Morning. The limb-fitting clinics we supply want a wrist-driven prosthetic hand for people who've lost their fingers and thumb but still have a working wrist. No batteries: the wearer's own wrist closes it. Expect about 300 a year, each fitted to one person, and hard use in kitchens, gardens and rain. The first wearer needs a right hand. He has 50 mm of palm left ahead of the wrist joint, about 52 mm wide and 33 mm thick, and a forearm about 52 mm wide. He can put 3 N m into bending the wrist.

It has to pinch a pen or a key with 18 N, lift 2 kg (a full shopping bag by its handle), and hold handles from 15 to 40 mm thick. It should be fully closed by 50 degrees of wrist bend. People also lean on these things: let the wrist bend back at least 15 degrees, then take a brief 150 N push on the palm. Keep it under 400 g, no more than 90 mm across the wrist so a sleeve goes over, and no further up the forearm than 160 mm behind the wrist joint. It should look like a hand, not a hook.

We're an orthopaedic workshop with one technician on assembly, and there's no more than about €5,000 for tooling in all. I'd like each hand to cost us under €800 in parts and bench time. The clinics will do their own repairs with hand tools, so grips that wear out must come off quickly, and the wearer must be able to reset how far the hand rests open.

---

**What the wrist gives and what the table takes**

1. *Two load cases.* The wearer gives 3 N m. A 150 N push on the palm pad, 59 mm ahead of the wrist axis, is 150 × 0.059 = 8.9 N m. The muscles size the cords and fingers; the push sizes the pivots and the stop.

2. *Cords across the back of the wrist.* A plate on the forearm and a hand body on two side pivots leave a gap above the wrist that widens as it bends. The fingers' cords cross it 25 mm from the axis with the wrist straight and 21 mm at 45 degrees. The span grows from 15.6 to 34.2 mm, a stroke of 18.6 mm. The thumb's cord enters lower and to one side, and gets about 13 mm. On the fingers' lever, the pull at 3 N m is 3 / 0.021 = 143 N at full bend, so I design for 145 N. Cords only 15 mm above the axis would look slimmer, but give about 0.785 × 15 = 12 mm of stroke and 200 N of pull. Rods could also push the fingers open, but each would need a jointed path through wrist and knuckle. Cords bend freely; return springs open the digits.

**One stroke, two kinds of grip**

3. *Double cords for the pinch, single cords for the handle.* The index finger meets the thumb at about 42 degrees and needs only some 9 mm of cord. The middle finger needs about 22 mm to curl to 85 degrees. So the cords of thumb and index run round a sheave in the tip and back to the body, which uses the whole stroke. Near contact each radian at the knuckle takes about 31 mm of cord and brings the pad 78 mm closer: 145 / 2 × 31 / 78 = 29 N before friction and springs. A single cord would give half.

4. *A rocking yoke between the groups.* With all cords on one rigid slider, the first group to land would stop the other. The yoke rocks 13 degrees each way. Thumb and index hang 8.7 mm from its pin; the other three hang on the opposite arm, at 6.1 mm on average, and take 8.7 / (8.7 + 6.1) = 59% of the pull. In a pinch those three curl on until the yoke rests on its stop, and all further pull then goes to thumb and index. Ring and little finger share one cord that slips round a 3 mm bollard.

5. *A link in each finger.* With two free joints on one cord, the angle of the fingertip would depend on what it touches first, and flat pads would not meet squarely. A 1.5 mm steel link ties the middle joint to the knuckle. The fingertip starts bent by 17 degrees, so the open hand looks relaxed.

6. *An arched knuckle row on two axles.* One straight axle would flatten the row. An axle at its own angle for each finger would have to go in through the neighbouring finger. Two 3 mm dowels, 40 and 36 mm long, enter from the two sides and serve a pair of fingers each. A second pair of the same dowels carries the links.

**A wrist that can be leaned on**

7. *Stop.* At 20 degrees of extension a horn on each side of the arch meets a block in the hand body, about 12 mm from the axis: 8.9 / 2 / 0.012 = 370 N a side. The arch's arms and horns are 8.3 mm wide, with blocks to match. About 3.1 × 8.3 mm touches, so the nylon bears 14 MPa. Bending at the horn's root is estimated near 20 MPa, against a strength of about 48. Horns half as wide would make the wrist 8.3 mm slimmer, but bend at 40 MPa. That is a margin of 1.2, too little where a break lets the wearer fall.

8. *Pivots.* Each takes 370 − 75 = 295 N. On the bush's seat, 9 × 2.8 mm, that is 12 MPa. An acetal bush turns on a 7 mm steel journal. Journal, shim and tapped sleeve clamp the arch between steel faces. All of it lies within the lugs, 88.7 mm across.

**Fitting one person**

9. *Socket first, body after.* The remaining hand sits in a 3 mm HDPE socket formed on its cast. The body is then printed round the measured outside. Printing socket and body as one would save three screws, but a poor fit would scrap the whole body.

10. *Forearm plate.* It ends 137 mm behind the wrist axis. Its two straps stand 48 mm apart, so 3 N m loads strap and saddle with about 3 / 0.048 = 63 N, and the push on the palm briefly with 8.9 / 0.048 = 185 N. Foam 3 mm thick lines the R29 saddle to the R26 arm.

11. *One resting position, one wheel.* Retying the cords is no job for a wearer. A sprung wheel with 15 saw teeth moves the yoke 2 mm a click, 10.3 mm each way. It pays out only while a key presses it down 2 mm. Its hub lies 2 mm below the crown, away from knocks. A hollow screw sets the thumb against the index finger.

**What 300 different hands allow**

The €800 aim and the tooling limit decide the main process. Body and socket differ for each wearer, and moulding the other nylon pieces would need a tool for every shape. Sintered PA12 needs none. Index, ring and thumb share one first segment; index, middle and ring share one tip segment.

- Hand body, arch, plate, segments: sintered PA12, painted. The segments' pin holes are reamed right through; the body's finger axle bores meet in its middle fin.
- Wheel, cover, key: sintered and tumbled.
- Socket: HDPE draped on the cast, trimmed and drilled.
- Grip tips and palm pad: silicone, compression-moulded in three small moulds. The tips snap over barbs and the pad's studs snap into the body, without glue.
- Links, yoke, shackle: laser-cut stainless; only the shackle is bent.
- Journals, sleeves, adjuster: turned 303. Sheaves: turned phosphor bronze. Bushes: turned acetal.
- Springs: coiled stainless wire. Cuff and foam: cut and sewn or glued.
- Bought: dowel pins, M3 countersunk screws, brass inserts, shims, ceramic eyelets, PTFE tube and 0.8 mm braided polyethylene cord.

The cords leave the plate through two polished eyelets, where they bend with the wrist. In the body they run in PTFE liners of 1 mm bore, then pass under the knuckles on the palm side.

**Putting it together, and taking it apart**

1. Pin link and sheave, or plain cord pin, into each tip segment. Hook in the spring, slide the first segment over, and press in the joint and spring pins.
2. Fit inserts, adjuster, liners and bushes to the body. Lay in the digits and press in the axles from the sides.
3. Push in the socket and drive its three screws from inside. Snap on the palm pad.
4. Fit eyelets and inserts to the plate. String wheel, shackle and yoke on the bench. Put them into the plate from below, then the lock spring, cover and arch.
5. Slide the body over the arch; add shims, sleeves, journals and screws. Ink the blocks and bend the wrist back. If only one horn leaves a mark, take the body off, file that horn and try again.
6. Thread and knot the cords, fit the grip tips, and set the thumb.
7. Glue in the foam, thread the straps and sew on the pads.

Grip tips are meant to pull off by hand. At the wrist, screws and journals come out from outside with a 2 mm hex key, and the sleeves then push inward. Opening the cover means peeling off the foam and fitting new.

**Verdict on the brief**

- Fits the wearer: to be checked on his cast; 50.5 mm of depth ahead of the axis, about 52 × 33 mm at the mouth, and a saddle for the 52 mm forearm. The taper is not yet shown to fit: 36 mm ahead of the axis the room is about 43 × 23 mm. If his cast is fuller there, socket and body must be redrawn round it.
- Closed by 50 degrees: met, 45 with the wheel at its middle setting; cords let out further close the hand later. A click is 2 / 21 rad, about 5.5 degrees, so the first one out already misses 50. Whether the limit holds for a wider rest is a question for the buyer, still open; if so, the cords need more stroke.
- Pinch of 18 N: to be tested. I expect about 18 N after friction, with no margin, so the friction in liners and bends must be worked out first.
- Lift 2 kg by a handle: to be tested. Three fingers get 0.59 × 145 = 86 N at a mean arm of 22 mm / 1.48 rad = 15 mm, so 1.3 N m before friction; 20 N at 41 mm needs 0.8. The pinch's share of friction would leave 1.3 × 18 / 29 = 0.8, nothing to spare, so these cords need the same sum. A smooth 2 kg object in the pinch alone would only just hold.
- Handles of 15 to 40 mm: to be tested. I expect the thickest to settle aslant, because the thumb's mount is in the way; if they slip, the mount must be cut back. The index finger rests on the thumb, so there is no full fist.
- Bends back 15 degrees: met, 20. At the wheel's middle setting the cords are slack there.
- 150 N push: to be tested before any wearer gets a hand. The horns' margin is 48 / 20 = 2.4 if both land together, but 48 / 40 = 1.2 if one lands alone. So in every hand the horn that touches first is filed back until ink on the blocks shows both. The stop is for a brief push, not a fall or steady leaning.
- Under 400 g: estimated at 323 g, to be weighed.
- 90 mm across the wrist: 88.7 as drawn, to be measured over the painted lugs.
- 160 mm up the forearm: met, 137.
- Rain, kitchen and garden use: to be tested, also with soil and grit in wheel, liners and wrist. The steel is stainless, and the cuff pads are sewn from polyester spacer mesh, which drains and dries; cotton would hold water.
- Looks like a hand: to be judged by wearers.
- Wearer resets the rest position: met, with wheel and key.
- Grips come off quickly: to be tested. Tips and palm pad have no glue, but the pull that frees them, and their hold in use, are unknown; the barbs and studs may need resizing.
- Repairs with hand tools: met, with a catch. One finger axle must start the other out, and a thin punch drives out the second. The middle finger is set only by its knot, under the grip tip.
- 300 a year with one technician: to be tested; that is about six hands a week.
- €800 and €5,000: not costed. Sintering, shared segments and only three moulds serve them. Quotes for parts and moulds, and a timed first build, must settle both before release.

design.py (build123d, millimetres) builds the pieces and their assembly, and ends with product, the parts list, where each made piece names the folder of its shop programs. Its other words: bodies: what moves as one, the first standing still; joins: how the copies of a body hold; joints: a tree, each at 0 in the pose drawn; after: joints that move first; holds_by: the pair that keeps a setting, or hand, or load; loose: taken away before the rest moves; flexible: thin and springy; stops: copies that meet at the end of a range; loops: pins that close a linkage; couples: gears, screws, belts and cables; springs: their two ends; cables: drawn only; order: each copy with the way it comes from, and how far; show: about six seconds of the product at work; stands: false if it is held, hung or bolted down; prop: only held or worked on; in_place: wound, tied or threaded where it sits; carries: the load of its use; yearly: how many are made in a year; spec: the ratings, loads, sizes and flows of such a product; turn: leaves its place by turning; tools: tool points with their payload. Part 1 of 3:

FILE: design.py
"""Wrist-driven prosthetic right hand: bending the wrist draws the cords, which close the digits against springs.

Thumb and index finger have their cords doubled round a sheave, for a slow, strong pinch.
Middle, ring and little finger have single cords, curl twice as far, and clamp a handle on the palm pad.
The two groups hang on the two arms of a rocking yoke, so that either goes on closing when the other has landed.
"""

from bisect import bisect
from functools import cache
from itertools import accumulate
from math import acos, asin, atan2, copysign, cos, degrees, dist, pi, radians, sin, sqrt, tan
from typing import NamedTuple

from build123d import *


# Hand and forearm share an origin in the middle of the wrist: X to the fingertips, Y to the thumb side, Z out of the back.
WRIST_POSE, WRIST_X = 15, 3.5  # the pivots lie this far along the hand
WRIST_BACK, WRIST_SHUT = -35, 30
HAND = Pos(0, 0, 44.4) * Rot(X=90)
FOREARM = HAND * Rot(Y=-WRIST_POSE)
LUG = Pos(X=WRIST_X)  # the wrist axis in the hand
EYE = Rot(Y=WRIST_POSE) * LUG * Rot(Y=-WRIST_POSE)  # and in the forearm
FAR = 100  # length of a cut that goes right through
GAP = 0.3  # between printed faces that move
STANDING = (Align.CENTER, Align.CENTER, Align.MIN)
HANGING = (Align.CENTER, Align.CENTER, Align.MAX)

# Pins, screws and cord
PIN_D, SMALL_PIN_D = 3, 2  # ISO 8734 and ISO 2338 dowel pins
TIGHT, TIGHT_IN_STEEL, FREE = -0.05, -0.02, 0.05  # reamed holes against their pin
LEAD_IN = 0.3
SCREW_D, SCREW_L, SCREW_HEAD_D, SCREW_HOLE_D, SCREW_GRIP = 3, 6, 6.72, 3.4, 2.7  # ISO 10642 M3x6
COUNTERBORE_D = 7
SINK_OVER = 3  # a countersink runs out this far above its head, through curved walls
INSERT_D, INSERT_L, TIP_ROOM = 4, 3, 0.5  # M3 heat-set inserts
CORD_D, CHANNEL_D, MOUTH_D, MOUTH_L = 0.8, 2, 3, 2
CORD_LINER_D, CORD_LINER_BORE, FLARE_D, FLARE_L = 1.6, 1, 2.8, 1.5  # PTFE tube, flared at the digit's end

# Hand body. Rows: x, y0, y1, z0, z1, fullness, height of the widest line, share of the knuckle row's twist, depth of the valleys,
# drop of the arched back at its sides, share by which the sides swell out to the wrist lugs
BODY_REAR = 14
BODY_ROWS = [
    (-7, -38.5, 37, -22.5, 25.5, (2.05, 2.1), 0, 0, 0, 0, 1),
    (6, -38.5, 37, -22.5, 25.5, (2.05, 2.1), 0, 0, 0, 0, 1),
    (13, -38.5, 37, -22.5, 25.5, (2.05, 2.1), 0, 0, 0, 0, 0.95),
    (21, -39.1, 37, -21.9, 25.5, (2.05, 2.2), 0.4, 0.07, 0, 0, 0.5),
    (28, -40, 37.2, -20.5, 25.5, (2.05, 2.3), 1, 0.15, 0, 0, 0.06),
    (44, -42, 38.2, -16, 24.5, (2.2, 2.7), 3, 0.4, 0.1, 0, 0),
    (60, -42.6, 38.5, -8, 24.6, (2.6, 3.2), 7.5, 0.75, 0.9, 0.4, 0),
    (76, -41.7, 37.7, 1.7, 26.2, (3.9, 4.4), 15, 1, 1.5, 1.8, 0),
    (83, -41.7, 36.9, 3.5, 26.7, (4.6, 5.2), 18, 1, 1.4, 2.6, 0),
    (87.5, -41.9, 36.4, 4, 26.8, (4.8, 5.5), 19.4, 1, 1.2, 3, 0),
    (93, -45, 38, 4, 27.4, (4.4, 4.2), 20.4, 1, 0.9, 3.4, 0),
]
BODY_STEP = 3  # between the sections of its skin
ROOM_ROWS = [
    (10, -34.5, 34, -19.2, 20.7, 2.1),
    (28, -37, 33.5, -17, 19.5, 2.15),
    (43, -37, 33, -12.5, 17, 2.2),
    (54, -31, 27, -6, 12.5, 2.3),
    (60, -20, 16, -1, 8.5, 2.4),
]
ROW_AT, ROW_YAW, ROW_ROLL, ROW_PITCH = (86.2, -4.8, 15.6), -4.5, 6, -8  # the crown of the knuckle row
ROW_SWEEP, ROW_DROOP = 2, 2  # it is arched: from the crown each pair of knuckles runs back, and down toward the palm
KNUCKLE_Y, VALLEY_PITCH = (10, 28.3), 19.2  # inner and outer finger of each pair
LIP_X, LIP_EDGE, CORNER_Z, CORNER_RAKE = 5.5, 0.4, 2, 34  # the lip ends in a flared corner, under which the side wall is raked back
FIN_R, END_FIN_R, END_FIN_L = 6.5, 5, {1: 3.5, -1: 1.6}  # round fins between the fingers; the outer ones taper away under the corners
BOSS_R = 8  # the wall round a digit's two axles
THUMB_AT, THUMB_YAW, THUMB_PITCH, THUMB_ROLL, THUMB_W = (55.5, 30, -30.5), -8, 58, 175, 23  # its flat pad meets the index finger's face to face
MOUNT_ROWS = [  # along the straight thumb
    (-45, 0, 22, -18, 14, 2.3),
    (-33, -5, 24, -20, 22, 2.3),
    (-20, -10, 19, -19, 17.5, 2.5),
    (-8, -11.3, 13, -15, 11, 3.2),
    (7, -11, 11, -9.5, 10.3, 4),
]
MOUNT_ROOM_ROWS = [(-38, 1, 18, -12, 15, 2.3), (-27, -3.5, 17, -12, 16.5, 2.3), (-19, -5.5, 14, -7, 13, 2.4)]
BAND_AT, BAND_TILT, BAND_W, BAND_H = (42, 30, -19), -8, 2.2, 0.6  # a raised band round the root of the thumb's mount
BEAD_W, BEAD_Z = 1.6, 4  # the same band edges the mount's lip
RIB_END, RIB_D = (62, 36.9, 9), 4
FINGER_ENTRY_Z, THUMB_ENTRY = 23, (BODY_REAR, 20.8, 18)
FORK_AT, FORK_PITCH = Vector(25, -10, 22), 2.5  # ring and little finger cords share a straight mouth as far as this
THUMB_WAY = [(26, 24.5, 15), (38, 30, 2.5), (48, 32.3, -11)]
WEB_FROM, WEB_TO, WEB_W, WEB_Y = (20, 20), (51.5, -14.5), 8, 19  # carries the thumb cord past the socket
PAD_AT, PAD_SLOPE = (62.5, -7.5, -10.3), -20
PLINTH_H, PLINTH_RIM, PLINTH_FLARE = 12, 0.6, 15  # brings the pad's front end down to meet what the fingers hold
PAD_L, PAD_W, PAD_T, PAD_R, PAD_RIBS, PAD_RIB_PITCH = 26, 36, 3, 6, 6, 4
STUDS, STUD_D, STUD_HEAD_D, STUD_NECK, STUD_L = [(x, y) for x in (7, -7) for y in (12, -12)], 3, 4.2, 1.5, 4

# Inner socket. It is formed on the wearer's cast first, and the body is printed round its measured outside
SOCKET_ROWS = [
    (-10, -30, 30, -20.6, 21.4, 2.3),
    (14, -28.5, 28.5, -18.5, 20, 2.3),
    (28, -27.5, 27.5, -16.5, 19, 2.3),
    (41, -24.5, 24.5, -12.5, 16.5, 2.3),
    (51, -18, 18, -7, 12.5, 2.3),
    (57, -9, 9, -1, 8, 2.3),
]
SOCKET_WALL, SOCKET_GRIP, SOCKET_SINK, SOCKET_PLAY = 3, 2.8, 0.6, 0.5
SOCKET_SQUARING = 0.011  # fullness that a section gains for each millimetre inward, which keeps the wall even
RIM_X, RIM_SLANT = 8.2, 26  # the rim leans back to a tongue under the cords
RIM_INNER_R, RIM_OUTER_R = 1.5, 0.8  # it is rolled away from the skin
VENT_D, VENT_PITCH, VENT_ROWS, VENT_STEP = 1, 3, 4, 8
BACK_SCREW_X, BACK_SCREW_PLACE, BACK_SCREW_HEADING, BACK_SCREW_LEAN = 18, 63, 48, 13  # place and heading are angles from Z
PALM_SCREW_X, PALM_SCREW_PLACE, PALM_SCREW_SINK = 19, -107, 0.75  # at the palm's edge, off the wall on which the stump bears
SOCKET_BOSS_D, PALM_REST_X = 9, (21, 38)  # that wall lies on two rests
TONGUE_HOLE_X, TONGUE_HOLE_PLACE, TONGUE_HOLE_D = 4, 33, 3.6  # the hexagon key passes through it to the palm screw

# Wrist pivots. Each countersunk screw draws a journal, a shim and a sleeve's head tight on the arch.
# The lug's bush turns on the journal, whose head lies flush in the lug.
LUG_R, LUG_IN, LUG_OUT, LUG_BLEND, LUG_EDGE = 7.5, 39.65, 44.35, 5, 0.6  # they leave room for arms and horns 8.3 mm wide
SWELL_FLAT, SWELL_H = 7, 17  # the shell's side is flat to this height beside a lug, and has run out at that
JOURNAL_D, JOURNAL_PLAY, JOURNAL_BORE_L, COLLAR_D, COLLAR_T, END_PLAY = 7, 0.08, 2.5, 10.5, 0.9, 0.15
BUSH_D, BUSH_PRESS, BUSH_L, BUSH_FLANGE_D, BUSH_FLANGE_T = 9, 0.07, 2.8, 10.5, 0.8
PIVOT_D, PIVOT_PLAY, SLEEVE_AF, SLEEVE_HEAD, SLEEVE_SEAT, SLEEVE_SHORT = 5, 0.04, 8, 1, 31.7, 0.45  # a tapped sleeve, put in from inside the arch
SLEEVE_TURN = RIM_SLANT - WRIST_POSE + 30  # a flat of its head passes the socket's rim
SHIM_D, SHIM_T = 10, 0.5  # DIN 988
JOURNAL_FOOT, JOURNAL_L = LUG_IN - END_PLAY, BUSH_L + BUSH_FLANGE_T + 2 * END_PLAY + COLLAR_T
SLEEVE_END = JOURNAL_FOOT + JOURNAL_BORE_L - SLEEVE_SHORT
WRIST_SCREW_L = 8  # ISO 10642 M3x8
HEX_AF, HEX_DEPTH = 2, 1.1
HORN_R, HORN_BACK, STOP_R, STOP_BACK = 14, 35, 18, -65  # a horn on each eye of the arch meets a block between lug and rim, and bears a brief 150 N on the palm
STOP_SLOPE, STOP_DROP, HORN_ROOT_R, STOP_EDGE_R = -10, 3, 7, 6  # the face on which they meet passes below the wrist axis, so that the horn runs into its eye without a notch

# Arch and forearm plate
UNDER_Z, UNDER_R = 22.3, 70  # their underside
ARCH_T, ARCH_IN, ARCH_OUT, ARCH_REAR = 2.7, SLEEVE_SEAT - SLEEVE_HEAD, JOURNAL_FOOT - SHIM_T, -28
ARCH_INNER_R, ARCH_OUTER_R, ARCH_EYE_R, SPOT_FACE_R, SPOT_FACE_H = 19, 17, 7.5, 11, 0.4
HAUNCH_R = 25  # behind its lip the arch's shoulders are thicker, where the screws hold them
LIP_FROM, LIP_TO, LIP_LIFT = -7, 1, 1.3  # the lip flares away from the socket's tongue, which passes under it
ARCH_SCREW_AT = [(-12, 10.5), (-23, 15.5)]  # x, and angle round the arm: the front pair holds against the cords, the rear pair against the stop
PLATE_FRONT = -1
PLATE_ROWS = [  # x, half width, height of the crown, thickness at the edge
    (PLATE_FRONT, 21, 27.6, 4.8),
    (-18, 30, 32.8, 7),
    (-36, 35.2, 33.6, 5),
    (-72, 35.5, 35.4, 4),
    (-106, 35.5, 31.5, 4),
    (-122, 29, 28, 3),
    (-134, 14, 25, 2.2),
]
HOOD_ROWS = [(-28, -9, 9, 25.5, 31, 3), (-14, -10, 10, 24, 31.2, 3), (PLATE_FRONT + 1.5, -11, 11, 23.5, 31.4, 3.5)]
HOOD_R = 28  # of its front edge, seen from above
EXIT_Y, EXIT_Z, FAN_X = 5.7, 28.2, -7
EYELET_D, EYELET_BORE, EYELET_MOUTH, EYELET_L, EYELET_PLAY = 4, 2.4, 3.6, 6, 0.1  # a polished ceramic eyelet lines each mouth, where the cords bend
SADDLE_REAR, SADDLE_W, SADDLE_Z, SADDLE_FOOT = -116, 47, 22, 11.5  # under the plate, hollowed to the padded arm

# Tensioner: a spring holds the wheel's ratchet teeth in the plate. It clicks tighter, and pays out only while
# the key presses it down; its hub lies 2 mm below the plate's crown, out of the way of knocks
WHEEL_X, WHEEL_Z, WHEEL_D, WHEEL_H, WHEEL_HUB_D, WHEEL_SUNK = -72, 25.5, 20, 7.9, 12, 2
SPOOL_D, SPOOL_FROM, SPOOL_TO, WHEEL_FACE = 9, 1.2, 3.8, 5.4
TEETH, TOOTH_H, TOOTH_IN = 15, 1.6, 7.6
POST_R, POST_ANGLE, POST_L, POST_W = 7.2, 270, 5, 2.4  # the winding cord is doubled round this post between the flanges
WHEEL_PUSH, WHEEL_TURN, WHEEL_PLAY = 2, 120, 0.4
SPRING_WELL, SPIGOT_H = 4.3, 1.5
LOCK_SPRING = dict(wire=0.7, outer=6.2, active_coils=2.5, free_length=7.9, fitted_length=WHEEL_PUSH + SPRING_WELL, ends="closed")
COVER_W, COVER_EAR_R, COVER_SCREW_AT = 38, 5.5, [(-87, 0), (-69.5, 11), (-69.5, -11)]  # x, and angle round the arm
KEY_W, KEY_H, KEY_T, KEY_BLADE_W, KEY_BLADE_T, KEY_DEPTH, KEY_DISH_D = 24, 17, 4.4, 8, 4, 2.7, 13

# The wheel draws a shackle along grooves in plate and cover. A yoke rocks on the shackle's pin until its horns meet the walls. Thumb and index
# finger hang on one arm. The other arm takes the middle finger, and the cord of ring and little finger, which slips round a bollard
YOKE_X, YOKE_Z, YOKE_L, YOKE_W, YOKE_T = -41.5, 25.1, 23.5, 29, 4
YOKE_BAR, YOKE_NOTCH, YOKE_FLANK, YOKE_PLAY = 6, 21.2, 11.2, 0.25
YOKE_ROCK, YOKE_POSE = 13, 6
PINCH_Y, MIDDLE_Y, BOLLARD_Y = 8.7, -9, -4.7
SHACKLE_T, SHACKLE_W, SHACKLE_GAP, SHACKLE_NOSE, SHACKLE_TAIL, SHACKLE_BEND_R = 1, 5, 4.3, 2.5, 8.5, 1  # nose and tail from its pin
BOLLARD_D, CORD_HOLE_D, CORD_HOLE_EDGE, TWIN_HOLE_D = 3, 1.25, 0.15, 1.8
TRACK_CORNER, NECK_W = 2.5, 12

# The thumb's cord ends on a hollow screw, sunk in the back of its mount. A 3.5 mm nut driver reaches it from outside,
# and sets the thumb against the index finger in the strung hand. Weak thread lock keeps it set
ADJUSTER_D, ADJUSTER_PITCH, ADJUSTER_L, ADJUSTER_AF, ADJUSTER_HEAD, ADJUSTER_OUT = 2.5, 0.45, 8, 3.5, 2, 2.5
TRIM_X, TRIM_Z, TRIM_BEND_R, TRIM_WELL_D, TRIM_INSERT_D, TRIM_INSERT_L = -13.5, 4, 3.5, 6.5, 3.5, 4

# Cuff
CUFF_X, CUFF_Z, CUFF_R, CUFF_W, CUFF_T, CUFF_LEG = (-50, -98), -12, 26, 43, 3, 25
STRAP_W, STRAP_T, STRAP_LAP, STRAP_JOG, STRAP_WRAP, STRAP_TAB, TAB_R = 20, 1.5, 11, 35, 158, 8, 6
HOOK_WRAP = 90  # of the strap's wrap, the last degrees carry the hook tape
BAR_D, BAR_Z = 4.4, 16.5
BAR_Y = CUFF_R + CUFF_T + STRAP_T + BAR_D / 2
KEEPER_W, KEEPER_T, KEEPER_FOOT, KEEPER_Z = 8, 1, 6.5, -7.5
LINER_T, LINER_ANGLE = 3, 100  # one sheet of foam lines the saddle, the cover and its screws
ARCH_LINER_L, ARCH_LINER_ANGLE = 14, 20  # it ends short of the tongue's sweep

# Digits: X along the segment, Z to its back, origin on its own hinge
BACK_Z, CROWN_Z, BELLY_Z = 8, 8.2, -7.8
FIRST_ROWS = [  # share of the length, x from there, half width, belly, back, fullness
    (0, 2, 7.7, BELLY_Z, BACK_Z, (5.5, 4)),
    (0, 11, 8.3, BELLY_Z, CROWN_Z, 3.6),
    (0.5, 3, 8.3, BELLY_Z, CROWN_Z, 3.5),
    (1, -5, 8.2, BELLY_Z, CROWN_Z, 3.5),
    (1, 1, 7.5, BELLY_Z, BACK_Z, 3.5),
    (1, 6, 5.8, -7, 7, 3.5),
]
TIP_ROWS = [
    (0, -7, 5.4, -5, 6.8, (4, 3)),
    (0, -2, 6.6, -5.6, 7.8, (4.2, 3)),
    (0, 4, 7.1, -5.7, 7.9, (4.2, 3)),
    (0.5, 2, 6.8, -4.9, 7.5, (4.2, 3)),
    (1, 0, 7.1, -5.9, 6.7, (3, 2.7)),
]
CAP_ROWS = [  # the pulp stands proud of the segment's hollow belly, so that a can lies on silicone
    (0, 0, 7, -6.3, 6.6, 2.7),
    (0, 4, 6.9, -6.7, 6, 2.6),
    (0, 8, 6.3, -6.1, 4.9, 2.5),
    (1, -3.5, 5, -5, 3.3, 2.4),
    (1, -1, 2.9, -3.3, 1.4, 2.2),
    (1, 0, 0.8, -1.4, -0.2, 2),
]
ROOT_R, ROOT_W, HUB_R = 6.5, 14, 3.1
SHOULDER_Z, WINDOW_W = 4.6, 7  # beside its window the root steps down, and the segment's shoulders butt on the lip
FORK_W, FORK_R, FLOOR_Z, GROOVE_Z, ROOF_Z, FLOOR_FROM, FLOOR_SHORT = 8, 5.5, -5.7, -6.6, 6.9, 11, 9
JOINT_Z, SEAM_BACK, SEAM_R = -1, 0.8, 9
PANEL_FROM, PANEL_Y, PANEL_W = 11, 7.9, 6.5
EAR_R, TONGUE_R = 7.65, 3.8
AXLE_ARM, AXLE_ANGLE = 4.9, -123  # the link's axle in the body
CRANK_ARM, CRANK_ANGLE = 5.5, 131  # the link's pin in the tip segment, with the digit open
LINK_T, LINK_W, LINK_RIM, LINK_SLOT, HOOK_HOLE_D = 1.5, 3.6, 1.2, 2, 1.5
LINK_KNEE, LINK_ELBOW, LINK_HOOK, HOOK_ROOM = (24.5, -2.9), (26.3, 2.6), (27.6, 2.6), 8.4
SPRING_PIN, WINDOW_TO = (6, 2.4), 7.8
# Wound shut with initial tension. The odd quarter coil crosses the two loops: one stands round the pin, the other lies through the link
RETURN_SPRING = dict(wire=0.7, outer=6.4, active_coils=14.25, free_length=18.7, fitted_length=23.5, ends="hooks", initial_tension=1.8)
SHORT_RETURN_SPRING = dict(RETURN_SPRING, active_coils=11.25, free_length=16.6, fitted_length=19.6)
CORD_Y, CORD_OUT_Z, CORD_DIP, CORD_IN = 2.5, -7.3, 0.5, (6.5, -3.4)
KNOT_X, KNOT_Z, KNOT_D, KNOT_HOLE_D = -12, -8, 3.6, 1.2
CAP_L = 15
FLAT_AT, FLAT_SLOPE, CAP_WALL = (12.4, -2.5), 45, 1.3  # the flat pad under a grip tip's nose
STUB_ROWS, STUB_CATCH = [(3, 0.3, 5.6, 4.5), (8, -0.3, 5, 4.1), (13, -0.6, 2.4, 1.9)], 1.1  # x, z, half width and half height
SHEAVE_D, SHEAVE_ROOT_D, SHEAVE_T, SHEAVE_SLOT, SHEAVE_GROOVE = 6.8, 5.2, 2.2, 2.6, 1
CORD_PIN, CORD_PIN_L = (6.4, -0.2), 8  # across each stub: it carries the sheave, or a single cord is tied round it
SHORT_PIN_L, SPRING_PIN_L, JOINT_PIN_L, SLIM_JOINT_PIN_L, THUMB_PIN_L = 6, 12, 14, 12, 22
AXLE_L, AXLE_DEPTH, AXLE_FROM = {1: 40, -1: 36}, {1: 39.8, -1: 38}, 0.6  # thumb side and far side; the bores meet in the middle fin, so that one axle starts the other out
FINGER_SWEEP, THUMB_SWEEP = 90, 55
FINGER_BEND, THUMB_BEND = 17, 2  # of the tip segment, with the digit open
SLIM = 0.88  # the little finger's share of the others' width

PEN_D, PEN_L, PEN_CONE, PEN_POINT, PEN_YAW, PEN_PITCH = 8, 128, 18, (198, -5.5, -11.6), -19, -9.5


class Digit(NamedTuple):
    seat: Location
    length: float  # knuckle to middle joint
    tip: float  # middle joint to the edge of the grip tip
    girth: float
    bend: float
    sweep: float
    pose: float
    entry: tuple  # where its cord enters the body
    lead: float = -CORD_Y  # the side on which its cord comes in
    doubled: bool = False  # its cord runs round a sheave in the tip and back to the body


def twist(share):
    return Rot(Z=ROW_YAW * share) * Rot(X=ROW_ROLL * share)


ROW = Pos(ROW_AT) * twist(1) * Rot(Y=ROW_PITCH)
PAIR = {side: ROW * Rot(Z=side * ROW_SWEEP) * Rot(X=-side * ROW_DROOP) for side in (1, -1)}
KNUCKLES = {side: [PAIR[side] * Pos(Y=side * y) for y in KNUCKLE_Y] for side in PAIR}
THUMB = Pos(THUMB_AT) * Rot(Z=THUMB_YAW) * Rot(Y=THUMB_PITCH) * Rot(X=THUMB_ROLL)
PAD = Pos(PAD_AT) * twist(1) * Rot(Y=PAD_SLOPE)
RIM = Plane((RIM_X, 0, 0), x_dir=(0, 1, 0), z_dir=(cos(radians(RIM_SLANT)), 0, sin(radians(RIM_SLANT))))
DIGITS = {
    "index": Digit(KNUCKLES[1][1], 36, 22, 1, FINGER_BEND, FINGER_SWEEP, 24, (BODY_REAR, -0.7, FINGER_ENTRY_Z), doubled=True),
    "middle": Digit(KNUCKLES[1][0], 41, 22, 1, FINGER_BEND, FINGER_SWEEP, 32, (BODY_REAR, -4.1, FINGER_ENTRY_Z)),
    "ring": Digit(KNUCKLES[-1][0], 36, 22, 1, FINGER_BEND, FINGER_SWEEP, 26, (BODY_REAR, -7.5, FINGER_ENTRY_Z), lead=CORD_Y),
    "little": Digit(KNUCKLES[-1][1], 32, 18, SLIM, FINGER_BEND, FINGER_SWEEP, 25, (BODY_REAR, -7.5, FINGER_ENTRY_Z), lead=CORD_Y),
    "thumb": Digit(THUMB, 36, 18, 1, THUMB_BEND, THUMB_SWEEP, 21, THUMB_ENTRY, doubled=True),
}
DOUBLED = [name for name, digit in DIGITS.items() if digit.doubled]
SINGLE = [name for name in DIGITS if name not in DOUBLED]
SHARED = ("ring", "little")  # the two ends of one cord
SHEAVE_R = (SHEAVE_ROOT_D + CORD_D) / 2
TRIM = THUMB * Pos(TRIM_X, CORD_Y, TRIM_Z)


# ---------------------------------------------------------------- sketches and places

def polar(radius, angle, about=(0, 0)):
    return about[0] + radius * cos(radians(angle)), about[1] + radius * sin(radians(angle))


def flexed(point, angle, onto=(0, 0)):
    """A point (x, z) of a segment that is bent toward the palm by angle, with its hinge at onto."""
    return polar(dist(point, (0, 0)), bearing((0, 0), point) - angle, onto)


def bearing(a, b):
    return degrees(atan2(b[1] - a[1], b[0] - a[0]))


def xz(point, y=0):
    return Vector(point[0], y, point[1])


def spot(place, point=(0, 0, 0)):
    return (place * Pos(Vector(point))).position


def way(place, direction):
    return (spot(place, direction) - place.position).normalized()


def section(x, y0, y1, z0, z1, fullness, mid=None, share=0, valley=0, drop=0, swell=0, count=8):
    """A rounded outline across X: fullness 2 is an ellipse, 6 nearly square; (back, palm) if they differ. Valleys run between the knuckles."""
    mid = (z0 + z1) / 2 if mid is None else mid
    points = []
    for quarter in range(4):
        fine, power = [], 2 / (fullness[quarter // 2] if isinstance(fullness, tuple) else fullness)
        for k in range(201):
            c, s = (round(v, 12) for v in polar(1, 90 * (quarter + k / 200)))
            y = (y0 + y1) / 2 + (y1 - y0) / 2 * copysign(abs(c) ** power, c)
            z = ((z1 if s > 0 else z0) - mid) * abs(s) ** power
            if s > 0 and abs(y - ROW_AT[1]) < 1.5 * VALLEY_PITCH:
                z -= valley * cos(pi * (y - ROW_AT[1]) / VALLEY_PITCH) ** 2
            z -= drop * abs(c) ** (2 * power)
            y += swell * (copysign(LUG_OUT, c) - y) * cos(pi / 2 * min(max((abs(mid + z) - SWELL_FLAT) / (SWELL_H - SWELL_FLAT), 0), 1)) ** 2
            fine.append((y, z))
        run = [0, *accumulate(map(dist, fine, fine[1:]))]
        for k in range(count):
            i = bisect(run, at := run[-1] * k / count) - 1
            a, b = Vector(0, *fine[i]), Vector(0, *fine[i + 1])
            points.append(a + (b - a) * ((at - run[i]) / (run[i + 1] - run[i])))
    rim = Edge.make_spline(points, periodic=True, parameters=list(range(len(points) + 1)))
    return Face(Wire([rim])).moved(Pos(x, 0, mid) * twist(share))


def sculpt(rows, count=6):
    """A smooth solid along X through rows."""
    with BuildPart() as solid:
        loft([section(*row, count=count) for row in rows])
    return solid.part


def even(rows, step):
    """The body's rows at even steps, on curves that pass through the given ones and never overshoot them."""
    flat = [(*row[:5], *row[5], *row[6:]) for row in rows]
    rates = [[(v - u) / (b[0] - a[0]) for u, v in zip(a, b)] for a, b in zip(flat, flat[1:])]
    slopes = [rates[0], *([2 * p * q / (p + q) if p * q > 0 else 0 for p, q in zip(a, b)] for a, b in zip(rates, rates[1:])), rates[-1]]
    along = [row[0] for row in rows]
    out, count = [], round((along[-1] - along[0]) / step)
    for i in range(count + 1):
        x = along[0] + (along[-1] - along[0]) * i / count
        k = bisect(along[:-1], x) - 1
        span = along[k + 1] - along[k]
        t = (x - along[k]) / span
        row = [a + (b - a) * t * t * (3 - 2 * t) + span * t * (1 - t) * (p * (1 - t) - q * t) for a, b, p, q in zip(flat[k], flat[k + 1], slopes[k], slopes[k + 1])]
        out.append((*row[:5], tuple(row[5:7]), *row[7:]))
    return out


def rod(start, end, diameter):
    start, end = Vector(start), Vector(end)
    return Solid.make_cylinder(diameter / 2, (end - start).length, Plane(start, z_dir=end - start))


def pipe(path, diameter, steps=12):
    """A round channel along a curve."""
    rings = []
    for k in range(steps + 1):
        along = path % (k / steps)
        rings.append(Wire.make_circle(diameter / 2, Plane(path @ (k / steps), x_dir=along.cross(Vector(0, 1, 0)), z_dir=along)))
    return Solid.make_loft(rings)


def trumpet(mouth, inward, wide, narrow, length, over=1):
    """A mouth that flares from a bore on one radius."""
    with BuildPart() as bell:
        with BuildSketch(Plane.XZ):
            with BuildLine():
                flare = TangentArc((narrow / 2, length), (wide / 2, 0), tangent=(0, -1))
                Polyline(flare @ 1, (wide / 2, -over), (0, -over), (0, length), flare @ 0)
            make_face()
        revolve(axis=Axis.Z)
    return bell.part.moved(Plane(mouth, z_dir=inward).location)


def lead_in(mouth, inward, diameter, over=0.5):
    return Solid.make_cone(diameter / 2 + LEAD_IN + over, diameter / 2 - LEAD_IN, over + 2 * LEAD_IN, Plane(mouth, z_dir=inward).offset(-over))


def pin_hole(point, diameter, half, stock):
    """A hole along Y, with a lead-in on each flank."""
    return cross_hole(point, diameter - stock).fuse(*(lead_in(xz(point, side * half), (0, -side, 0), diameter) for side in (1, -1)))


def cross_hole(point, diameter):
    return rod(xz(point, -FAR / 2), xz(point, FAR / 2), diameter)


def slab(x0, x1, y0, y1, z0, z1):
    return Solid.make_box(x1 - x0, y1 - y0, z1 - z0, Plane((x0, y0, z0)))


# ---------------------------------------------------------------- linkage and cords

AXLE = polar(AXLE_ARM, AXLE_ANGLE)
BAY_BACK = BELLY_Z - 0.05


def crank_pin(length):
    return polar(CRANK_ARM, CRANK_ANGLE, (length, JOINT_Z))


def linkage(length, angle):
    """How far the middle joint and the link have turned when the knuckle is bent by angle."""
    link = dist(AXLE, crank_pin(length))
    joint = flexed((length, JOINT_Z), angle)
    span = dist(joint, AXLE)
    crank = bearing(AXLE, joint) + 180 - degrees(acos((span**2 + CRANK_ARM**2 - link**2) / (2 * span * CRANK_ARM)))
    return CRANK_ANGLE - angle - crank, bearing(AXLE, crank_pin(length)) - bearing(AXLE, polar(CRANK_ARM, crank, joint))


def places(digit, angle=None):
    """First segment, tip segment and link, in the hand."""
    angle = digit.pose if angle is None else angle
    curl, swing = linkage(digit.length, angle)
    first = digit.seat * Rot(Y=angle)
    return first, first * Pos(digit.length, 0, JOINT_Z) * Rot(Y=digit.bend + curl), digit.seat * Pos(xz(AXLE)) * Rot(Y=swing)


@cache
def channel(name):
    """The middle line of a cord's channel, from the back of the body to the digit's bay."""
    digit = DIGITS[name]
    end = spot(digit.seat, (BAY_BACK + 1, digit.lead, CORD_OUT_Z - CORD_DIP))
    out = way(digit.seat, (1, 0, -CORD_DIP))
    if name == "thumb":
        into = Vector(1, 0.25, -0.1).normalized()
        return Edge.make_spline([Vector(digit.entry) - into, *THUMB_WAY, end], [into, out])
    start = Vector(digit.entry) - Vector(1, 0, 0)
    if name in SHARED:
        start = FORK_AT + Vector(-0.6, FORK_PITCH / 2 if name == "ring" else -FORK_PITCH / 2, 0)
    crest = Vector(50, start.Y + 0.55 * (end.Y - start.Y), 16.3 + 0.36 * end.Z)
    return Edge.make_spline([start, crest, end], [Vector(1, 0.012 * (end.Y - start.Y), 0).normalized(), out])


def lined(name, short=1.4):
    """The stretch of a channel that its liner fills."""
    path = channel(name)
    return path.trim(short / path.length, 1 - short / path.length)


def cord_liner(name):
    path = lined(name)
    with BuildPart() as tube:
        with BuildSketch(Plane(path @ 0, z_dir=path % 0)):
            Circle(CORD_LINER_D / 2)
            Circle(CORD_LINER_BORE / 2, mode=Mode.SUBTRACT)
        sweep(path=(plain := path.trim(0, 1 - FLARE_L / path.length)))
        with Locations(Plane(plain @ 1, z_dir=plain % 1)):
            Cone(CORD_LINER_D / 2 + 0.05, FLARE_D / 2, FLARE_L, align=STANDING)
            Cone(CORD_LINER_BORE / 2 + 0.05, (FLARE_D - CORD_LINER_D + CORD_LINER_BORE) / 2, FLARE_L, align=STANDING, mode=Mode.SUBTRACT)
    return tube.part


# ---------------------------------------------------------------- hand body and socket

@cache
def socket_form(wall=0):
    """The outside of the socket, or with wall the cast that it is formed on."""
    rows = []
    for k, (x, *sides, fullness) in enumerate(SOCKET_ROWS):
        before, after = SOCKET_ROWS[max(k - 1, 0)], SOCKET_ROWS[min(k + 1, len(SOCKET_ROWS) - 1)]
        lean = atan2(before[2] - after[2], after[0] - before[0])
        back = wall if after is SOCKET_ROWS[k] else wall * sin(lean)
        inward = (wall - back * sin(lean)) / cos(lean)
        rows.append((x - back, *(v + inward * sign for v, sign in zip(sides, (1, -1, 1, -1))), fullness + wall * SOCKET_SQUARING))
    return sculpt(rows)


def on_socket(x, angle, wall=0):
    """Point and outward normal on the socket, at an angle from Z toward -Y."""
    ray = Axis((x, 0, 0), way(Rot(X=angle), (0, 0, 1)))
    return max(socket_form(wall).solid().find_intersection_points(ray), key=lambda hit: hit[0].dot(ray.direction))


@cache
def socket_screws():
    """The faces of the two screws at the back and the one in the palm, with Z into the socket. All lie flush with its skin side or below it,
    and point away from the skin; they lean so that a straight driver reaches them past the rim, or through the hole in the tongue."""
    back = [Pos(on_socket(BACK_SCREW_X, side * BACK_SCREW_PLACE, SOCKET_WALL)[0]) * Rot(X=side * BACK_SCREW_HEADING) * Rot(Y=180 + BACK_SCREW_LEAN) * Pos(Z=-SOCKET_SINK) for side in (1, -1)]
    palm = on_socket(PALM_SCREW_X, PALM_SCREW_PLACE, SOCKET_WALL)[0]
    return [*back, Plane(palm, z_dir=tongue_hole() - palm).offset(-PALM_SCREW_SINK).location]


def tongue_hole():
    return on_socket(TONGUE_HOLE_X, TONGUE_HOLE_PLACE)[0]


@cache
def vents():
    """Point, outward direction and diameter of the perforations in the socket's tongue: staggered rows, and one larger hole."""
    grid = [on_socket(BODY_REAR - VENT_PITCH * (row + 1), VENT_STEP * (k + row % 2 / 2)) for row in range(VENT_ROWS) for k in range(-6, 7 - row % 2)]
    rows = [(p, n, VENT_D) for p, n in grid if RIM.to_local_coords(p).Z > 2.5 and (p - tongue_hole()).length > TONGUE_HOLE_D + 2]
    return [*rows, (tongue_hole(), way(socket_screws()[-1], (0, 0, 1)), TONGUE_HOLE_D)]


def countersink():
    """Room for an ISO 10642 screw, whose head's face is at the origin."""
    with BuildPart() as room:
        with BuildSketch(Plane.XZ):
            head, hole = SCREW_HEAD_D / 2, SCREW_HOLE_D / 2
            Polygon((0, SINK_OVER), (0, -4), (hole, -4), (hole, hole - head), (head + SINK_OVER, SINK_OVER), align=None)
        revolve(axis=Axis.Z)
    return room.part


def sunk_countersink():
    """The same at the bottom of a counterbore."""
    with BuildPart() as room:
        add(countersink())
        Cylinder(COUNTERBORE_D / 2, FAR, mode=Mode.INTERSECT)
        with Locations((0, 0, 1)):
            Cylinder(COUNTERBORE_D / 2, 2 * SINK_OVER, align=STANDING)
    return room.part


def knuckle_front(sweep):
    """Side view of what is cut from the body ahead of the lip and of the shoulder that ends the digit's sweep."""
    with BuildSketch(Plane.XZ) as profile:
        Polygon((LIP_X, 20), (LIP_X, 2), (0, 0), flexed((0, BAY_BACK), sweep), flexed((24, BAY_BACK), sweep), (24, -24), (24, 20), align=None)
    return profile.sketch


def under_lip(side):
    """What is cut away under one half of the lip: all but the raked wall round the axles."""
    with BuildPart() as waste:
        with BuildSketch(Plane.XZ, mode=Mode.PRIVATE) as wall:
            corner = (LIP_X, CORNER_Z)
            Polygon(corner, (-2 * BOSS_R, CORNER_Z), polar(3 * BOSS_R, -90 - CORNER_RAKE, corner), align=None)
            Circle(BOSS_R, mode=Mode.INTERSECT)
            Rectangle(2 * BOSS_R, LIP_X - GAP, align=Align.MAX)
        extrude(knuckle_front(FINGER_SWEEP).moved(PAIR[side]), FAR / 2, both=True)
        extrude(wall.sketch.moved(PAIR[side]), FAR, both=True, mode=Mode.SUBTRACT)
        split(bisect_by=Plane(ROW_AT, z_dir=way(ROW, (0, side, 0))))
    return waste.part


def fins(side):
    """The barrel of a pair of knuckles, of which their bays leave the fins."""
    digit = DIGITS["index" if side > 0 else "little"]
    edge = KNUCKLE_Y[1] + root_width(digit.girth) / 2
    end = edge + GAP + END_FIN_L[side]
    with BuildPart() as barrel:
        with BuildSketch(Plane(PAIR[side])):
            Polygon(*[(r, side * y) for r, y in ((0, -1), (-FIN_R, -1), (-FIN_R, edge), (-END_FIN_R, edge), (-HUB_R, end), (0, end))], align=None)
        revolve(axis=Axis(ROW_AT, way(PAIR[side], (0, 1, 0))))
        split(bisect_by=Plane(ROW_AT, z_dir=way(ROW, (0, side, 0))))
    return barrel.part


@cache
def shell():
    """The body's skin, from the wrist lugs, which run into its rear rim, to the arched lip."""
    with BuildPart() as skin:
        add(sculpt(even(BODY_ROWS, BODY_STEP), 16))
        with BuildSketch(Plane.XZ):
            with Locations((BODY_REAR, 0)):
                Rectangle(FAR, FAR, align=(Align.MIN, Align.CENTER))
            SlotCenterPoint((BODY_REAR, 0), (WRIST_X, 0), 2 * LUG_R)
            fillet(vertices().sort_by_distance((BODY_REAR, 0, 0))[:2], LUG_BLEND)
        extrude(amount=FAR / 2, both=True, mode=Mode.INTERSECT)
        fillet(skin.edges().filter_by(GeomType.BSPLINE).filter_by_position(Axis.X, -FAR, BODY_REAR + 1), LUG_EDGE)
        for pair in PAIR.values():
            split(bisect_by=Plane(pair * Plane.YZ.offset(LIP_X).location), keep=Keep.BOTTOM)
        fillet(skin.edges().filter_by(GeomType.BSPLINE).filter_by_position(Axis.X, ROW_AT[0] - LIP_X, FAR), LIP_EDGE)
    return skin.part


def bay(digit):
    """The room for a digit's root between two fins."""
    with BuildPart() as room:
        for radius, width in ((SHOULDER_Z, root_width(digit.girth)), (ROOT_R, WINDOW_W)):
            with BuildSketch(Plane.XZ):
                top = radius + GAP
                Polygon((BAY_BACK, top), (BAY_BACK, flexed((0, BAY_BACK), digit.sweep)[1] - 0.5), flexed((2, BAY_BACK), digit.sweep), flexed((12, BAY_BACK), digit.sweep), (12, -12), (12, top), align=None)
                fillet(vertices().group_by(Axis.Y)[-1].sort_by(Axis.X)[0], SHOULDER_Z)
            extrude(amount=width / 2 + GAP, both=True)
            add(slab(LIP_X, 12, -width / 2 - GAP, width / 2 + GAP, 0, 12))
        add(slab(BAY_BACK, 8, -FORK_W / 2 - GAP, FORK_W / 2 + GAP, -22, 0))
    return room.part.moved(digit.seat)


def knot_pocket():
    """The hole and pocket for the fast end of the index finger's cord."""
    with BuildPart() as room:
        add(rod((KNOT_X, CORD_Y, KNOT_Z), (0, CORD_Y, KNOT_Z), KNOT_HOLE_D))
        add(rod((KNOT_X, CORD_Y, KNOT_Z + 2), (KNOT_X, CORD_Y, -22), KNOT_D))
    return room.part.moved(DIGITS["index"].seat)


def trim_well():
    """The way of the thumb cord's fast end: round a bend, through the adjuster's insert, and into the well for the nut driver."""
    low = KNOT_Z - TRIM_Z
    with BuildPart() as room:
        with BuildLine(Plane.XZ):
            FilletPolyline((-TRIM_X, low), (0, low), (0, -1), radius=TRIM_BEND_R)
        with BuildSketch(Plane.XY.offset(-1)):
            Circle(CHANNEL_D / 2)
        sweep()
        Cylinder(ADJUSTER_D / 2 + GAP, ADJUSTER_L + GAP, align=HANGING)
        Cylinder(TRIM_INSERT_D / 2, TRIM_INSERT_L + TIP_ROOM, align=HANGING)
        Cylinder(TRIM_WELL_D / 2, 14, align=STANDING)
    return room.part.moved(TRIM)


def make_hand_body(stock=0):
    """stock: what is left in the bores for the reamer."""
    with BuildPart() as body:
        add(shell())
        extrude(pad_outline(PLINTH_RIM).moved(PAD), PLINTH_H, taper=-PLINTH_FLARE)
        for side in PAIR:
            add(under_lip(side), mode=Mode.SUBTRACT)
            add(fins(side))
        raised = sculpt([(x, y0 - BAND_H, y1 + BAND_H, z0 - BAND_H, z1 + BAND_H, fullness) for x, y0, y1, z0, z1, fullness in MOUNT_ROWS])
        with BuildPart(mode=Mode.PRIVATE) as mount:
            add(raised)
            add(slab(LIP_X - BEAD_W, LIP_X + 1, -FAR, FAR, BEAD_Z, FAR), mode=Mode.INTERSECT)
            add(sculpt(MOUNT_ROWS))
            extrude(knuckle_front(THUMB_SWEEP), FAR / 2, both=True, mode=Mode.SUBTRACT)
            add(rod((0, -THUMB_W / 2, 0), (0, THUMB_W / 2, 0), 2 * BOSS_R))
        add(mount.part.moved(THUMB))
        with BuildPart():
            add(raised.moved(THUMB))
            with Locations(Pos(BAND_AT) * Rot(Y=BAND_TILT)):
                Box(FAR, FAR, BAND_W, mode=Mode.INTERSECT)

        # the rib on the thumb side
        add(rod((BODY_REAR + 0.6, RIB_END[1] - 1.2, 0.5), RIB_END, RIB_D))
        with Locations(RIB_END):
            Sphere(RIB_D / 2 + 0.4)

        # the room for the socket and the arch's horns, less the thumb cord's web, the wrist's stops, the screw bosses and two rests under the palm
        with BuildPart(mode=Mode.SUBTRACT):
            add(sculpt(ROOM_ROWS))
            add(sculpt(MOUNT_ROOM_ROWS).moved(THUMB))
            with BuildSketch(Plane.XZ.offset(-WEB_Y)):
                SlotCenterPoint((Vector(WEB_FROM) + Vector(WEB_TO)) / 2, WEB_TO, WEB_W)
            extrude(amount=-FAR, mode=Mode.SUBTRACT)
            add(rod((WRIST_X, -LUG_IN, 0), (WRIST_X, LUG_IN, 0), 2 * (HORN_R + GAP)))
            add([stop_block(side).moved(LUG) for side in (1, -1)], mode=Mode.SUBTRACT)
            add(socket_form(-SOCKET_PLAY))
            for screw in socket_screws():
                add(rod(screw.position, spot(screw, (0, 0, -20)), SOCKET_BOSS_D), mode=Mode.SUBTRACT)
            for rest, outward in (on_socket(x, 180) for x in PALM_REST_X):
                add(rod(rest - outward, rest + outward * 2, SOCKET_BOSS_D), mode=Mode.SUBTRACT)
        add(socket_form(), mode=Mode.SUBTRACT)
        for screw in socket_screws():
            add(rod(screw.position, spot(screw, (0, 0, -SCREW_L - TIP_ROOM)), INSERT_D), mode=Mode.SUBTRACT)

        # bays, axle holes and cord channels
        for name, digit in DIGITS.items():
            add(bay(digit), mode=Mode.SUBTRACT)
            add(pipe(channel(name), CHANNEL_D), mode=Mode.SUBTRACT)
            add(trumpet(lined(name) @ 1, -(lined(name) % 1), MOUTH_D, CHANNEL_D - 0.3, FLARE_L, over=2), mode=Mode.SUBTRACT)
            if name not in SHARED:
                add(trumpet(lined(name, 1) @ 0, lined(name, 1) % 0, MOUTH_D, CHANNEL_D - 0.3, MOUTH_L), mode=Mode.SUBTRACT)
        add([knot_pocket(), trim_well()], mode=Mode.SUBTRACT)
        for start, along, diameter, depth in axle_holes():
            add(rod(start - along, start + along * depth, diameter - stock), mode=Mode.SUBTRACT)
            add([lead_in(start, along, diameter, over=0.1), rod(start - along * 0.05, start - along * 4, diameter + 3 * LEAD_IN)], mode=Mode.SUBTRACT)
        with BuildSketch(Plane.YZ.offset(BODY_REAR - 0.5)):
            with Locations(DIGITS["ring"].entry[1:]):
                SlotOverall(MOUTH_D + 0.2, MOUTH_D - 0.2)
        with BuildSketch(Plane.YZ.offset(FORK_AT.X)):
            with Locations((FORK_AT.Y, FORK_AT.Z)):
                SlotOverall(5.2, CHANNEL_D + 0.5)
        loft(mode=Mode.SUBTRACT)

        # the seats of the wrist's bushes, and the seat of the palm pad
        add(cross_hole((WRIST_X, 0), BUSH_D - stock), mode=Mode.SUBTRACT)
        for side in (1, -1):
            add(rod((WRIST_X, side * (LUG_IN + BUSH_L), 0), (WRIST_X, side * FAR, 0), BUSH_FLANGE_D + 2 * GAP), mode=Mode.SUBTRACT)
        with BuildPart(mode=Mode.PRIVATE) as recess:
            extrude(pad_outline(GAP / 2), -2 * PAD_T)
            for x, y in STUDS:
                add(rod((x, y, 0), (x, y, STUD_NECK), STUD_D))
                add(rod((x, y, STUD_NECK), (x, y, STUD_L + GAP), STUD_HEAD_D + GAP))
        add(recess.part.moved(PAD), mode=Mode.SUBTRACT)
    return body.part


def on_stop(radius):
    """The angle about the wrist axis at which the stop's face crosses a radius."""
    return STOP_SLOPE - degrees(asin(STOP_DROP / radius))


def stop_block(side):
    """A gusset between a lug and the body's rim; the arch's horn lands on its top."""
    with BuildPart() as block:
        with BuildSketch(Plane.XZ.offset(-side * ARCH_IN)):
            Polygon(polar(STOP_DROP / sin(radians(STOP_SLOPE - STOP_BACK)), STOP_BACK), polar(STOP_R, STOP_BACK), polar(STOP_R, on_stop(STOP_R)), align=None)
            Circle(ARCH_EYE_R + 0.4, mode=Mode.SUBTRACT)
            fillet(vertices().group_by(Axis.Y)[-1].sort_by(Axis.X)[0], STOP_EDGE_R)
        extrude(amount=LUG_OUT - ARCH_IN, dir=(0, side, 0))
    return block.part


def axle_holes():
    """Mouth, direction, diameter and depth of each reamed hole for a knuckle or link axle. Those of the fingers meet in the middle fin."""
    seats = [(PAIR[side], side, AXLE_FROM + AXLE_L[side], AXLE_DEPTH[side]) for side in PAIR] + [(THUMB, -1, THUMB_PIN_L / 2, THUMB_W + 3)]
    return [(spot(seat, xz(at, side * y)), way(seat, (0, -side, 0)), PIN_D + TIGHT, depth) for seat, side, y, depth in seats for at in ((0, 0), AXLE)]


def trimmed_socket():
    with BuildPart() as cup:
        add(socket_form())
        add(socket_form(SOCKET_WALL), mode=Mode.SUBTRACT)
        split(bisect_by=RIM)
    return cup.part

def make_inner_socket():
    with BuildPart() as socket:
        add(trimmed_socket())
        fillet(socket.faces().filter_by(RIM)[0].outer_wire().edges(), RIM_OUTER_R)
        fillet(socket.faces().filter_by(RIM)[0].inner_wires()[0].edges(), RIM_INNER_R)
        add([countersink().moved(screw) for screw in socket_screws()], mode=Mode.SUBTRACT)
        add([rod(p + n * diameter, p - n * (SOCKET_WALL + diameter), diameter) for p, n, diameter in vents()], mode=Mode.SUBTRACT)
    return socket.part


def pad_outline(rim=0):
    with BuildSketch(mode=Mode.PRIVATE) as outline:
        RectangleRounded(PAD_L + 2 * rim, PAD_W + 2 * rim, PAD_R + rim)
    return outline.sketch


def make_palm_pad():
    with BuildPart() as pad:
        extrude(pad_outline(), -PAD_T)
        fillet(pad.edges().group_by(Axis.Z)[0], PAD_T / 2)
        with BuildSketch(Plane.XY.offset(-PAD_T)):
            with GridLocations(PAD_RIB_PITCH, 0, PAD_RIBS, 1):
                SlotOverall(PAD_W - 2 * PAD_R + 2, PAD_RIB_PITCH / 2, rotation=90)
        extrude(amount=-0.6)
        with Locations(*STUDS):
            Cylinder(STUD_D / 2, STUD_NECK, align=STANDING)
            with Locations((0, 0, STUD_NECK)):
                Cone(STUD_HEAD_D / 2, STUD_D / 2 - 0.4, STUD_L - STUD_NECK, align=STANDING)
    return pad.part


# ---------------------------------------------------------------- digits

def root_width(girth):
    return round(ROOT_W * girth, 1)


def limb(rows, length, girth):
    return sculpt([(share * length + x, -half * girth, half * girth, z0, z1, fullness) for share, x, half, z0, z1, fullness in rows])


def first_segment(length, girth, stock=0):
    with BuildPart() as segment:
        add(limb(FIRST_ROWS, length, girth))
        with BuildSketch(Plane.XZ):
            joint = (length, JOINT_Z)
            Polygon((LIP_X, -10), (length - 12, -10), polar(FORK_R - 0.1, -70, joint), (length + 4, JOINT_Z), (length + 4, 10), (LIP_X, 10), align=None)
            with Locations(joint):
                Circle(FORK_R)
            Circle(BOSS_R + GAP, mode=Mode.SUBTRACT)
        extrude(amount=FAR / 2, both=True, mode=Mode.INTERSECT)

        # the hollow front edge, against which the tip segment opens
        with BuildPart(mode=Mode.SUBTRACT):
            with Locations((length - SEAM_BACK + SEAM_R, 0, JOINT_Z)):
                Cylinder(SEAM_R, 12, align=STANDING)
            add(cross_hole(joint, 2 * FORK_R), mode=Mode.SUBTRACT)

        # the root, relieved where the link's axle passes
        for radius, width in ((SHOULDER_Z, root_width(girth)), (ROOT_R, WINDOW_W)):
            with BuildSketch(Plane.XZ):
                Circle(radius)
                Polygon((0, 0), polar(11, -35), (9, ROOT_R), (LIP_X, ROOT_R), (LIP_X, SHOULDER_Z), (0, SHOULDER_Z), align=None)
                Polygon((0, 0), polar(12, AXLE_ANGLE - 28), (-6, -12), (6, -12), polar(12, AXLE_ANGLE + FINGER_SWEEP + 22), align=None, mode=Mode.SUBTRACT)
                Circle(HUB_R)
            extrude(amount=width / 2, both=True)

        # the room for link, spring and cords, with a window over the spring's pin
        with BuildSketch(Plane.XZ):
            Polygon((WINDOW_TO, -10), (FLOOR_FROM, -10), (FLOOR_FROM, FLOOR_Z), (length - FLOOR_SHORT, FLOOR_Z), (length - FLOOR_SHORT, -10), (length + 8, -10),
                    (length + 8, ROOF_Z), (WINDOW_TO, ROOF_Z), align=None)
            fillet(vertices().filter_by_position(Axis.Y, FLOOR_Z - 0.1, FLOOR_Z + 0.1), 1.5)
        extrude(amount=FORK_W / 2, both=True, mode=Mode.SUBTRACT)
        add(slab(HUB_R + 0.5, WINDOW_TO, -WINDOW_W / 2, WINDOW_W / 2, -10, 10), mode=Mode.SUBTRACT)
        with BuildSketch(Plane.XZ):
            Polygon((-8, 0.4), (-8, -8), (8, -8), (8, GROOVE_Z), (length, GROOVE_Z), (length, 0.4), align=None)
        extrude(amount=LINK_SLOT / 2, both=True, mode=Mode.SUBTRACT)
        add([pin_hole(at, diameter, half, stock) for at, diameter, half in first_holes(length, girth)], mode=Mode.SUBTRACT)

        # a shallow tapered panel on each flank
        for side in (1, -1):
            with BuildSketch(Plane.XZ.offset(side * PANEL_Y * girth)):
                Polygon((PANEL_FROM, -PANEL_W / 2), (length - 5, JOINT_Z - PANEL_W / 4), (length - 5, JOINT_Z + PANEL_W / 4), (PANEL_FROM, PANEL_W / 2), align=None)
                fillet(vertices(), 1)
            extrude(amount=side * 2, mode=Mode.SUBTRACT)
    return segment.part


def first_holes(length, girth):
    """Place, diameter and half length of the holes for the knuckle axle, the joint pin and the spring's pin."""
    return [((0, 0), PIN_D + FREE, root_width(girth) / 2), ((length, JOINT_Z), PIN_D + TIGHT, FIRST_ROWS[-2][2] * girth), (SPRING_PIN, SMALL_PIN_D + TIGHT, PANEL_Y * girth)]


def tip_holes(bend):
    return [(at, diameter, FORK_W / 2 - GAP) for at, diameter in (((0, 0), PIN_D + FREE), (polar(CRANK_ARM, CRANK_ANGLE + bend), SMALL_PIN_D + TIGHT))]


PAD_FLAT = Plane(xz(FLAT_AT), x_dir=(0, 1, 0), z_dir=xz(polar(1, 90 + FLAT_SLOPE)))


def stub(girth):
    """The barbed end of a tip segment, over which the grip tip snaps; it backs the whole of the flat pad."""
    with BuildPart() as barb:
        neck, z, half, high = STUB_ROWS[0]
        with BuildSketch(Plane.YZ):
            with Locations((0, z)):
                Ellipse(half * girth - STUB_CATCH, high - STUB_CATCH)
        extrude(amount=neck)
        for x, z, half, high in STUB_ROWS:
            with BuildSketch(Plane.YZ.offset(x)):
                with Locations((0, z)):
                    Ellipse(half * girth, high)
        loft()
        split(bisect_by=PAD_FLAT.offset(CAP_WALL))
    return barb.part


def in_stub(digit, y):
    """Where a cord's channel enters the stub's window; in a slim stub the two lie closer together."""
    return xz(CORD_PIN, y - copysign((1 - digit.girth) * STUB_ROWS[0][2], y)) - Vector(SHEAVE_D / 2 - 0.5, 0, 0)


def tip_segment(digit, stock=0):
    length, girth, bend = digit.tip, digit.girth, digit.bend
    with BuildPart() as segment:
        add(limb(TIP_ROWS, length, girth))

        # the round heel, which butts on the first segment and relieves the link when the digit is open, and room for the fork
        with BuildPart(mode=Mode.PRIVATE) as heel:
            add(slab(-20, 4 + GAP, -12, 12, -12, 12))
            with Locations((SEAM_R - SEAM_BACK + 0.05, 0, 0)):
                Cylinder(SEAM_R, 30, mode=Mode.SUBTRACT)
        add(heel.part.moved(Rot(Y=-bend)), mode=Mode.SUBTRACT)
        with BuildSketch(Plane.XZ):
            Circle(FORK_R + GAP)
            Polygon((0, 0), (0, -10), (9.5, -10), polar(FORK_R + GAP, 15), align=None)
        extrude(amount=FAR / 2, both=True, mode=Mode.SUBTRACT)

        # the tongue, slotted for the link
        with BuildSketch(Plane.XZ):
            Circle(EAR_R)
            Polygon((0, 0), (8, -1), (12, 12), (-12, 12), polar(12, CRANK_ANGLE + bend), align=None, mode=Mode.INTERSECT)
            Circle(TONGUE_R)
            with Locations(polar(CRANK_ARM, CRANK_ANGLE + bend)):
                Circle(EAR_R - CRANK_ARM - 0.02)
        extrude(amount=FORK_W / 2 - GAP, both=True)
        with BuildSketch(Plane.XZ.rotated((0, -bend, 0))):
            room = SMALL_PIN_D / 2 + LINK_RIM + GAP
            with Locations(polar(CRANK_ARM, CRANK_ANGLE, (room, room + 1))):
                RectangleRounded(2 * EAR_R, 2 * EAR_R, room, align=Align.MAX)
            Polygon((-2, 0), (-2, -EAR_R), (EAR_R / 2, -EAR_R), (0, 0), align=None)
        extrude(amount=LINK_SLOT / 2, both=True, mode=Mode.SUBTRACT)
        add([pin_hole(at, diameter, half, stock) for at, diameter, half in tip_holes(bend)], mode=Mode.SUBTRACT)
        add(stub(girth).moved(Pos(X=length)))

        # the window for sheave or knot, its pin, and the two cord channels
        with Locations(Vector(length, 0, 0) + xz(CORD_PIN)):
            Box(SHEAVE_D + 2 * GAP, 2 * FORK_W, SHEAVE_SLOT, mode=Mode.SUBTRACT)
            Cylinder((PIN_D + TIGHT - stock) / 2, 2 * BACK_Z, mode=Mode.SUBTRACT)
        for y in (-CORD_Y, CORD_Y):
            start, end = xz(CORD_IN, y), Vector(length, 0, 0) + in_stub(digit, y)
            add(rod(start - (end - start) * 0.05, end, TWIN_HOLE_D), mode=Mode.SUBTRACT)
    return segment.part


def grip_form(girth):
    with BuildPart() as form:
        add(limb(CAP_ROWS, CAP_L, girth))
        split(bisect_by=PAD_FLAT)
    return form.part


def grip_tip(girth):
    with BuildPart() as tip:
        add(grip_form(girth))
        add(stub(girth), mode=Mode.SUBTRACT)
    return tip.part


def set_back(point, length):
    """In a short segment the link's knee, elbow and hook stand further back, clear of the middle joint's pin."""
    return point[0] - max(0, LINK_HOOK[0] + HOOK_ROOM - length), point[1]


def link_holes(length):
    """Axle, hook and crank holes, measured from the axle."""
    return [((x - AXLE[0], z - AXLE[1]), d) for (x, z), d in ((AXLE, PIN_D + FREE), (set_back(LINK_HOOK, length), HOOK_HOLE_D), (crank_pin(length), SMALL_PIN_D + FREE))]


def link(length):
    """A strip, cranked to pass under the knuckle axle and the spring and over the middle joint's pin."""
    line = [Vector(p) - Vector(AXLE) for p in (AXLE, set_back(LINK_KNEE, length), set_back(LINK_ELBOW, length), crank_pin(length))]
    with BuildPart() as strip:
        with BuildSketch():
            for a, b in zip(line, line[1:]):
                SlotCenterPoint((a + b) / 2, b, LINK_W)
            for at, diameter in link_holes(length):
                with Locations(at):
                    Circle(round(diameter / 2 + LINK_RIM, 1))
        extrude(amount=LINK_T)
        for at, diameter in link_holes(length):
            with Locations(at):
                Hole(diameter / 2)
    return strip.part


def make_finger_segment():
    return first_segment(DIGITS["index"].length, 1)


def make_middle_finger_segment():
    return first_segment(DIGITS["middle"].length, 1)


def make_little_finger_segment():
    return first_segment(DIGITS["little"].length, SLIM)


def make_finger_tip_segment():
    return tip_segment(DIGITS["index"])


def make_little_finger_tip_segment():
    return tip_segment(DIGITS["little"])


def make_thumb_tip_segment():
    return tip_segment(DIGITS["thumb"])


def make_grip_tip():
    return grip_tip(1)


def make_little_grip_tip():
    return grip_tip(SLIM)


def make_link():
    return link(DIGITS["index"].length)


def make_long_link():
    return link(DIGITS["middle"].length)


def make_short_link():
    return link(DIGITS["little"].length)


def make_sheave():
    with BuildPart() as sheave:
        with BuildSketch(Plane.XZ):
            with Locations(((PIN_D + FREE) / 2, 0)):
                Rectangle((SHEAVE_D - PIN_D - FREE) / 2, SHEAVE_T, align=(Align.MIN, Align.CENTER))
            with Locations((SHEAVE_ROOT_D / 2, 0)):
                Rectangle(SHEAVE_D, SHEAVE_GROOVE, align=(Align.MIN, Align.CENTER), mode=Mode.SUBTRACT)
        revolve(axis=Axis.Z)
    return sheave.part


def pin(diameter, length):
    with BuildPart() as dowel:
        Cylinder(diameter / 2, length, align=STANDING)
        chamfer(dowel.edges().filter_by(GeomType.CIRCLE), diameter / 10)
    return dowel.part


def ring(outer, bore, height, align=STANDING):
    with BuildPart() as tube:
        Cylinder(outer / 2, height, align=align)
        Cylinder(bore / 2, height, align=align, mode=Mode.SUBTRACT)
    return tube.part


def coil(spring):
    return ring(spring["outer"], spring["outer"] - 2 * spring["wire"], spring["fitted_length"])


def make_return_spring():
    return coil(RETURN_SPRING)


def make_short_return_spring():
    return coil(SHORT_RETURN_SPRING)


# ---------------------------------------------------------------- wrist

def make_wrist_bush():
    with BuildPart() as bush:
        Cylinder((BUSH_D + BUSH_PRESS) / 2, BUSH_L, align=HANGING)
        chamfer(bush.edges().sort_by(Axis.Z)[0], LEAD_IN)
        Cylinder(BUSH_FLANGE_D / 2, BUSH_FLANGE_T, align=STANDING)
        with Locations((0, 0, BUSH_FLANGE_T)):
            CounterSinkHole(JOURNAL_D / 2, JOURNAL_D / 2 + LEAD_IN, counter_sink_angle=90)
    return bush.part
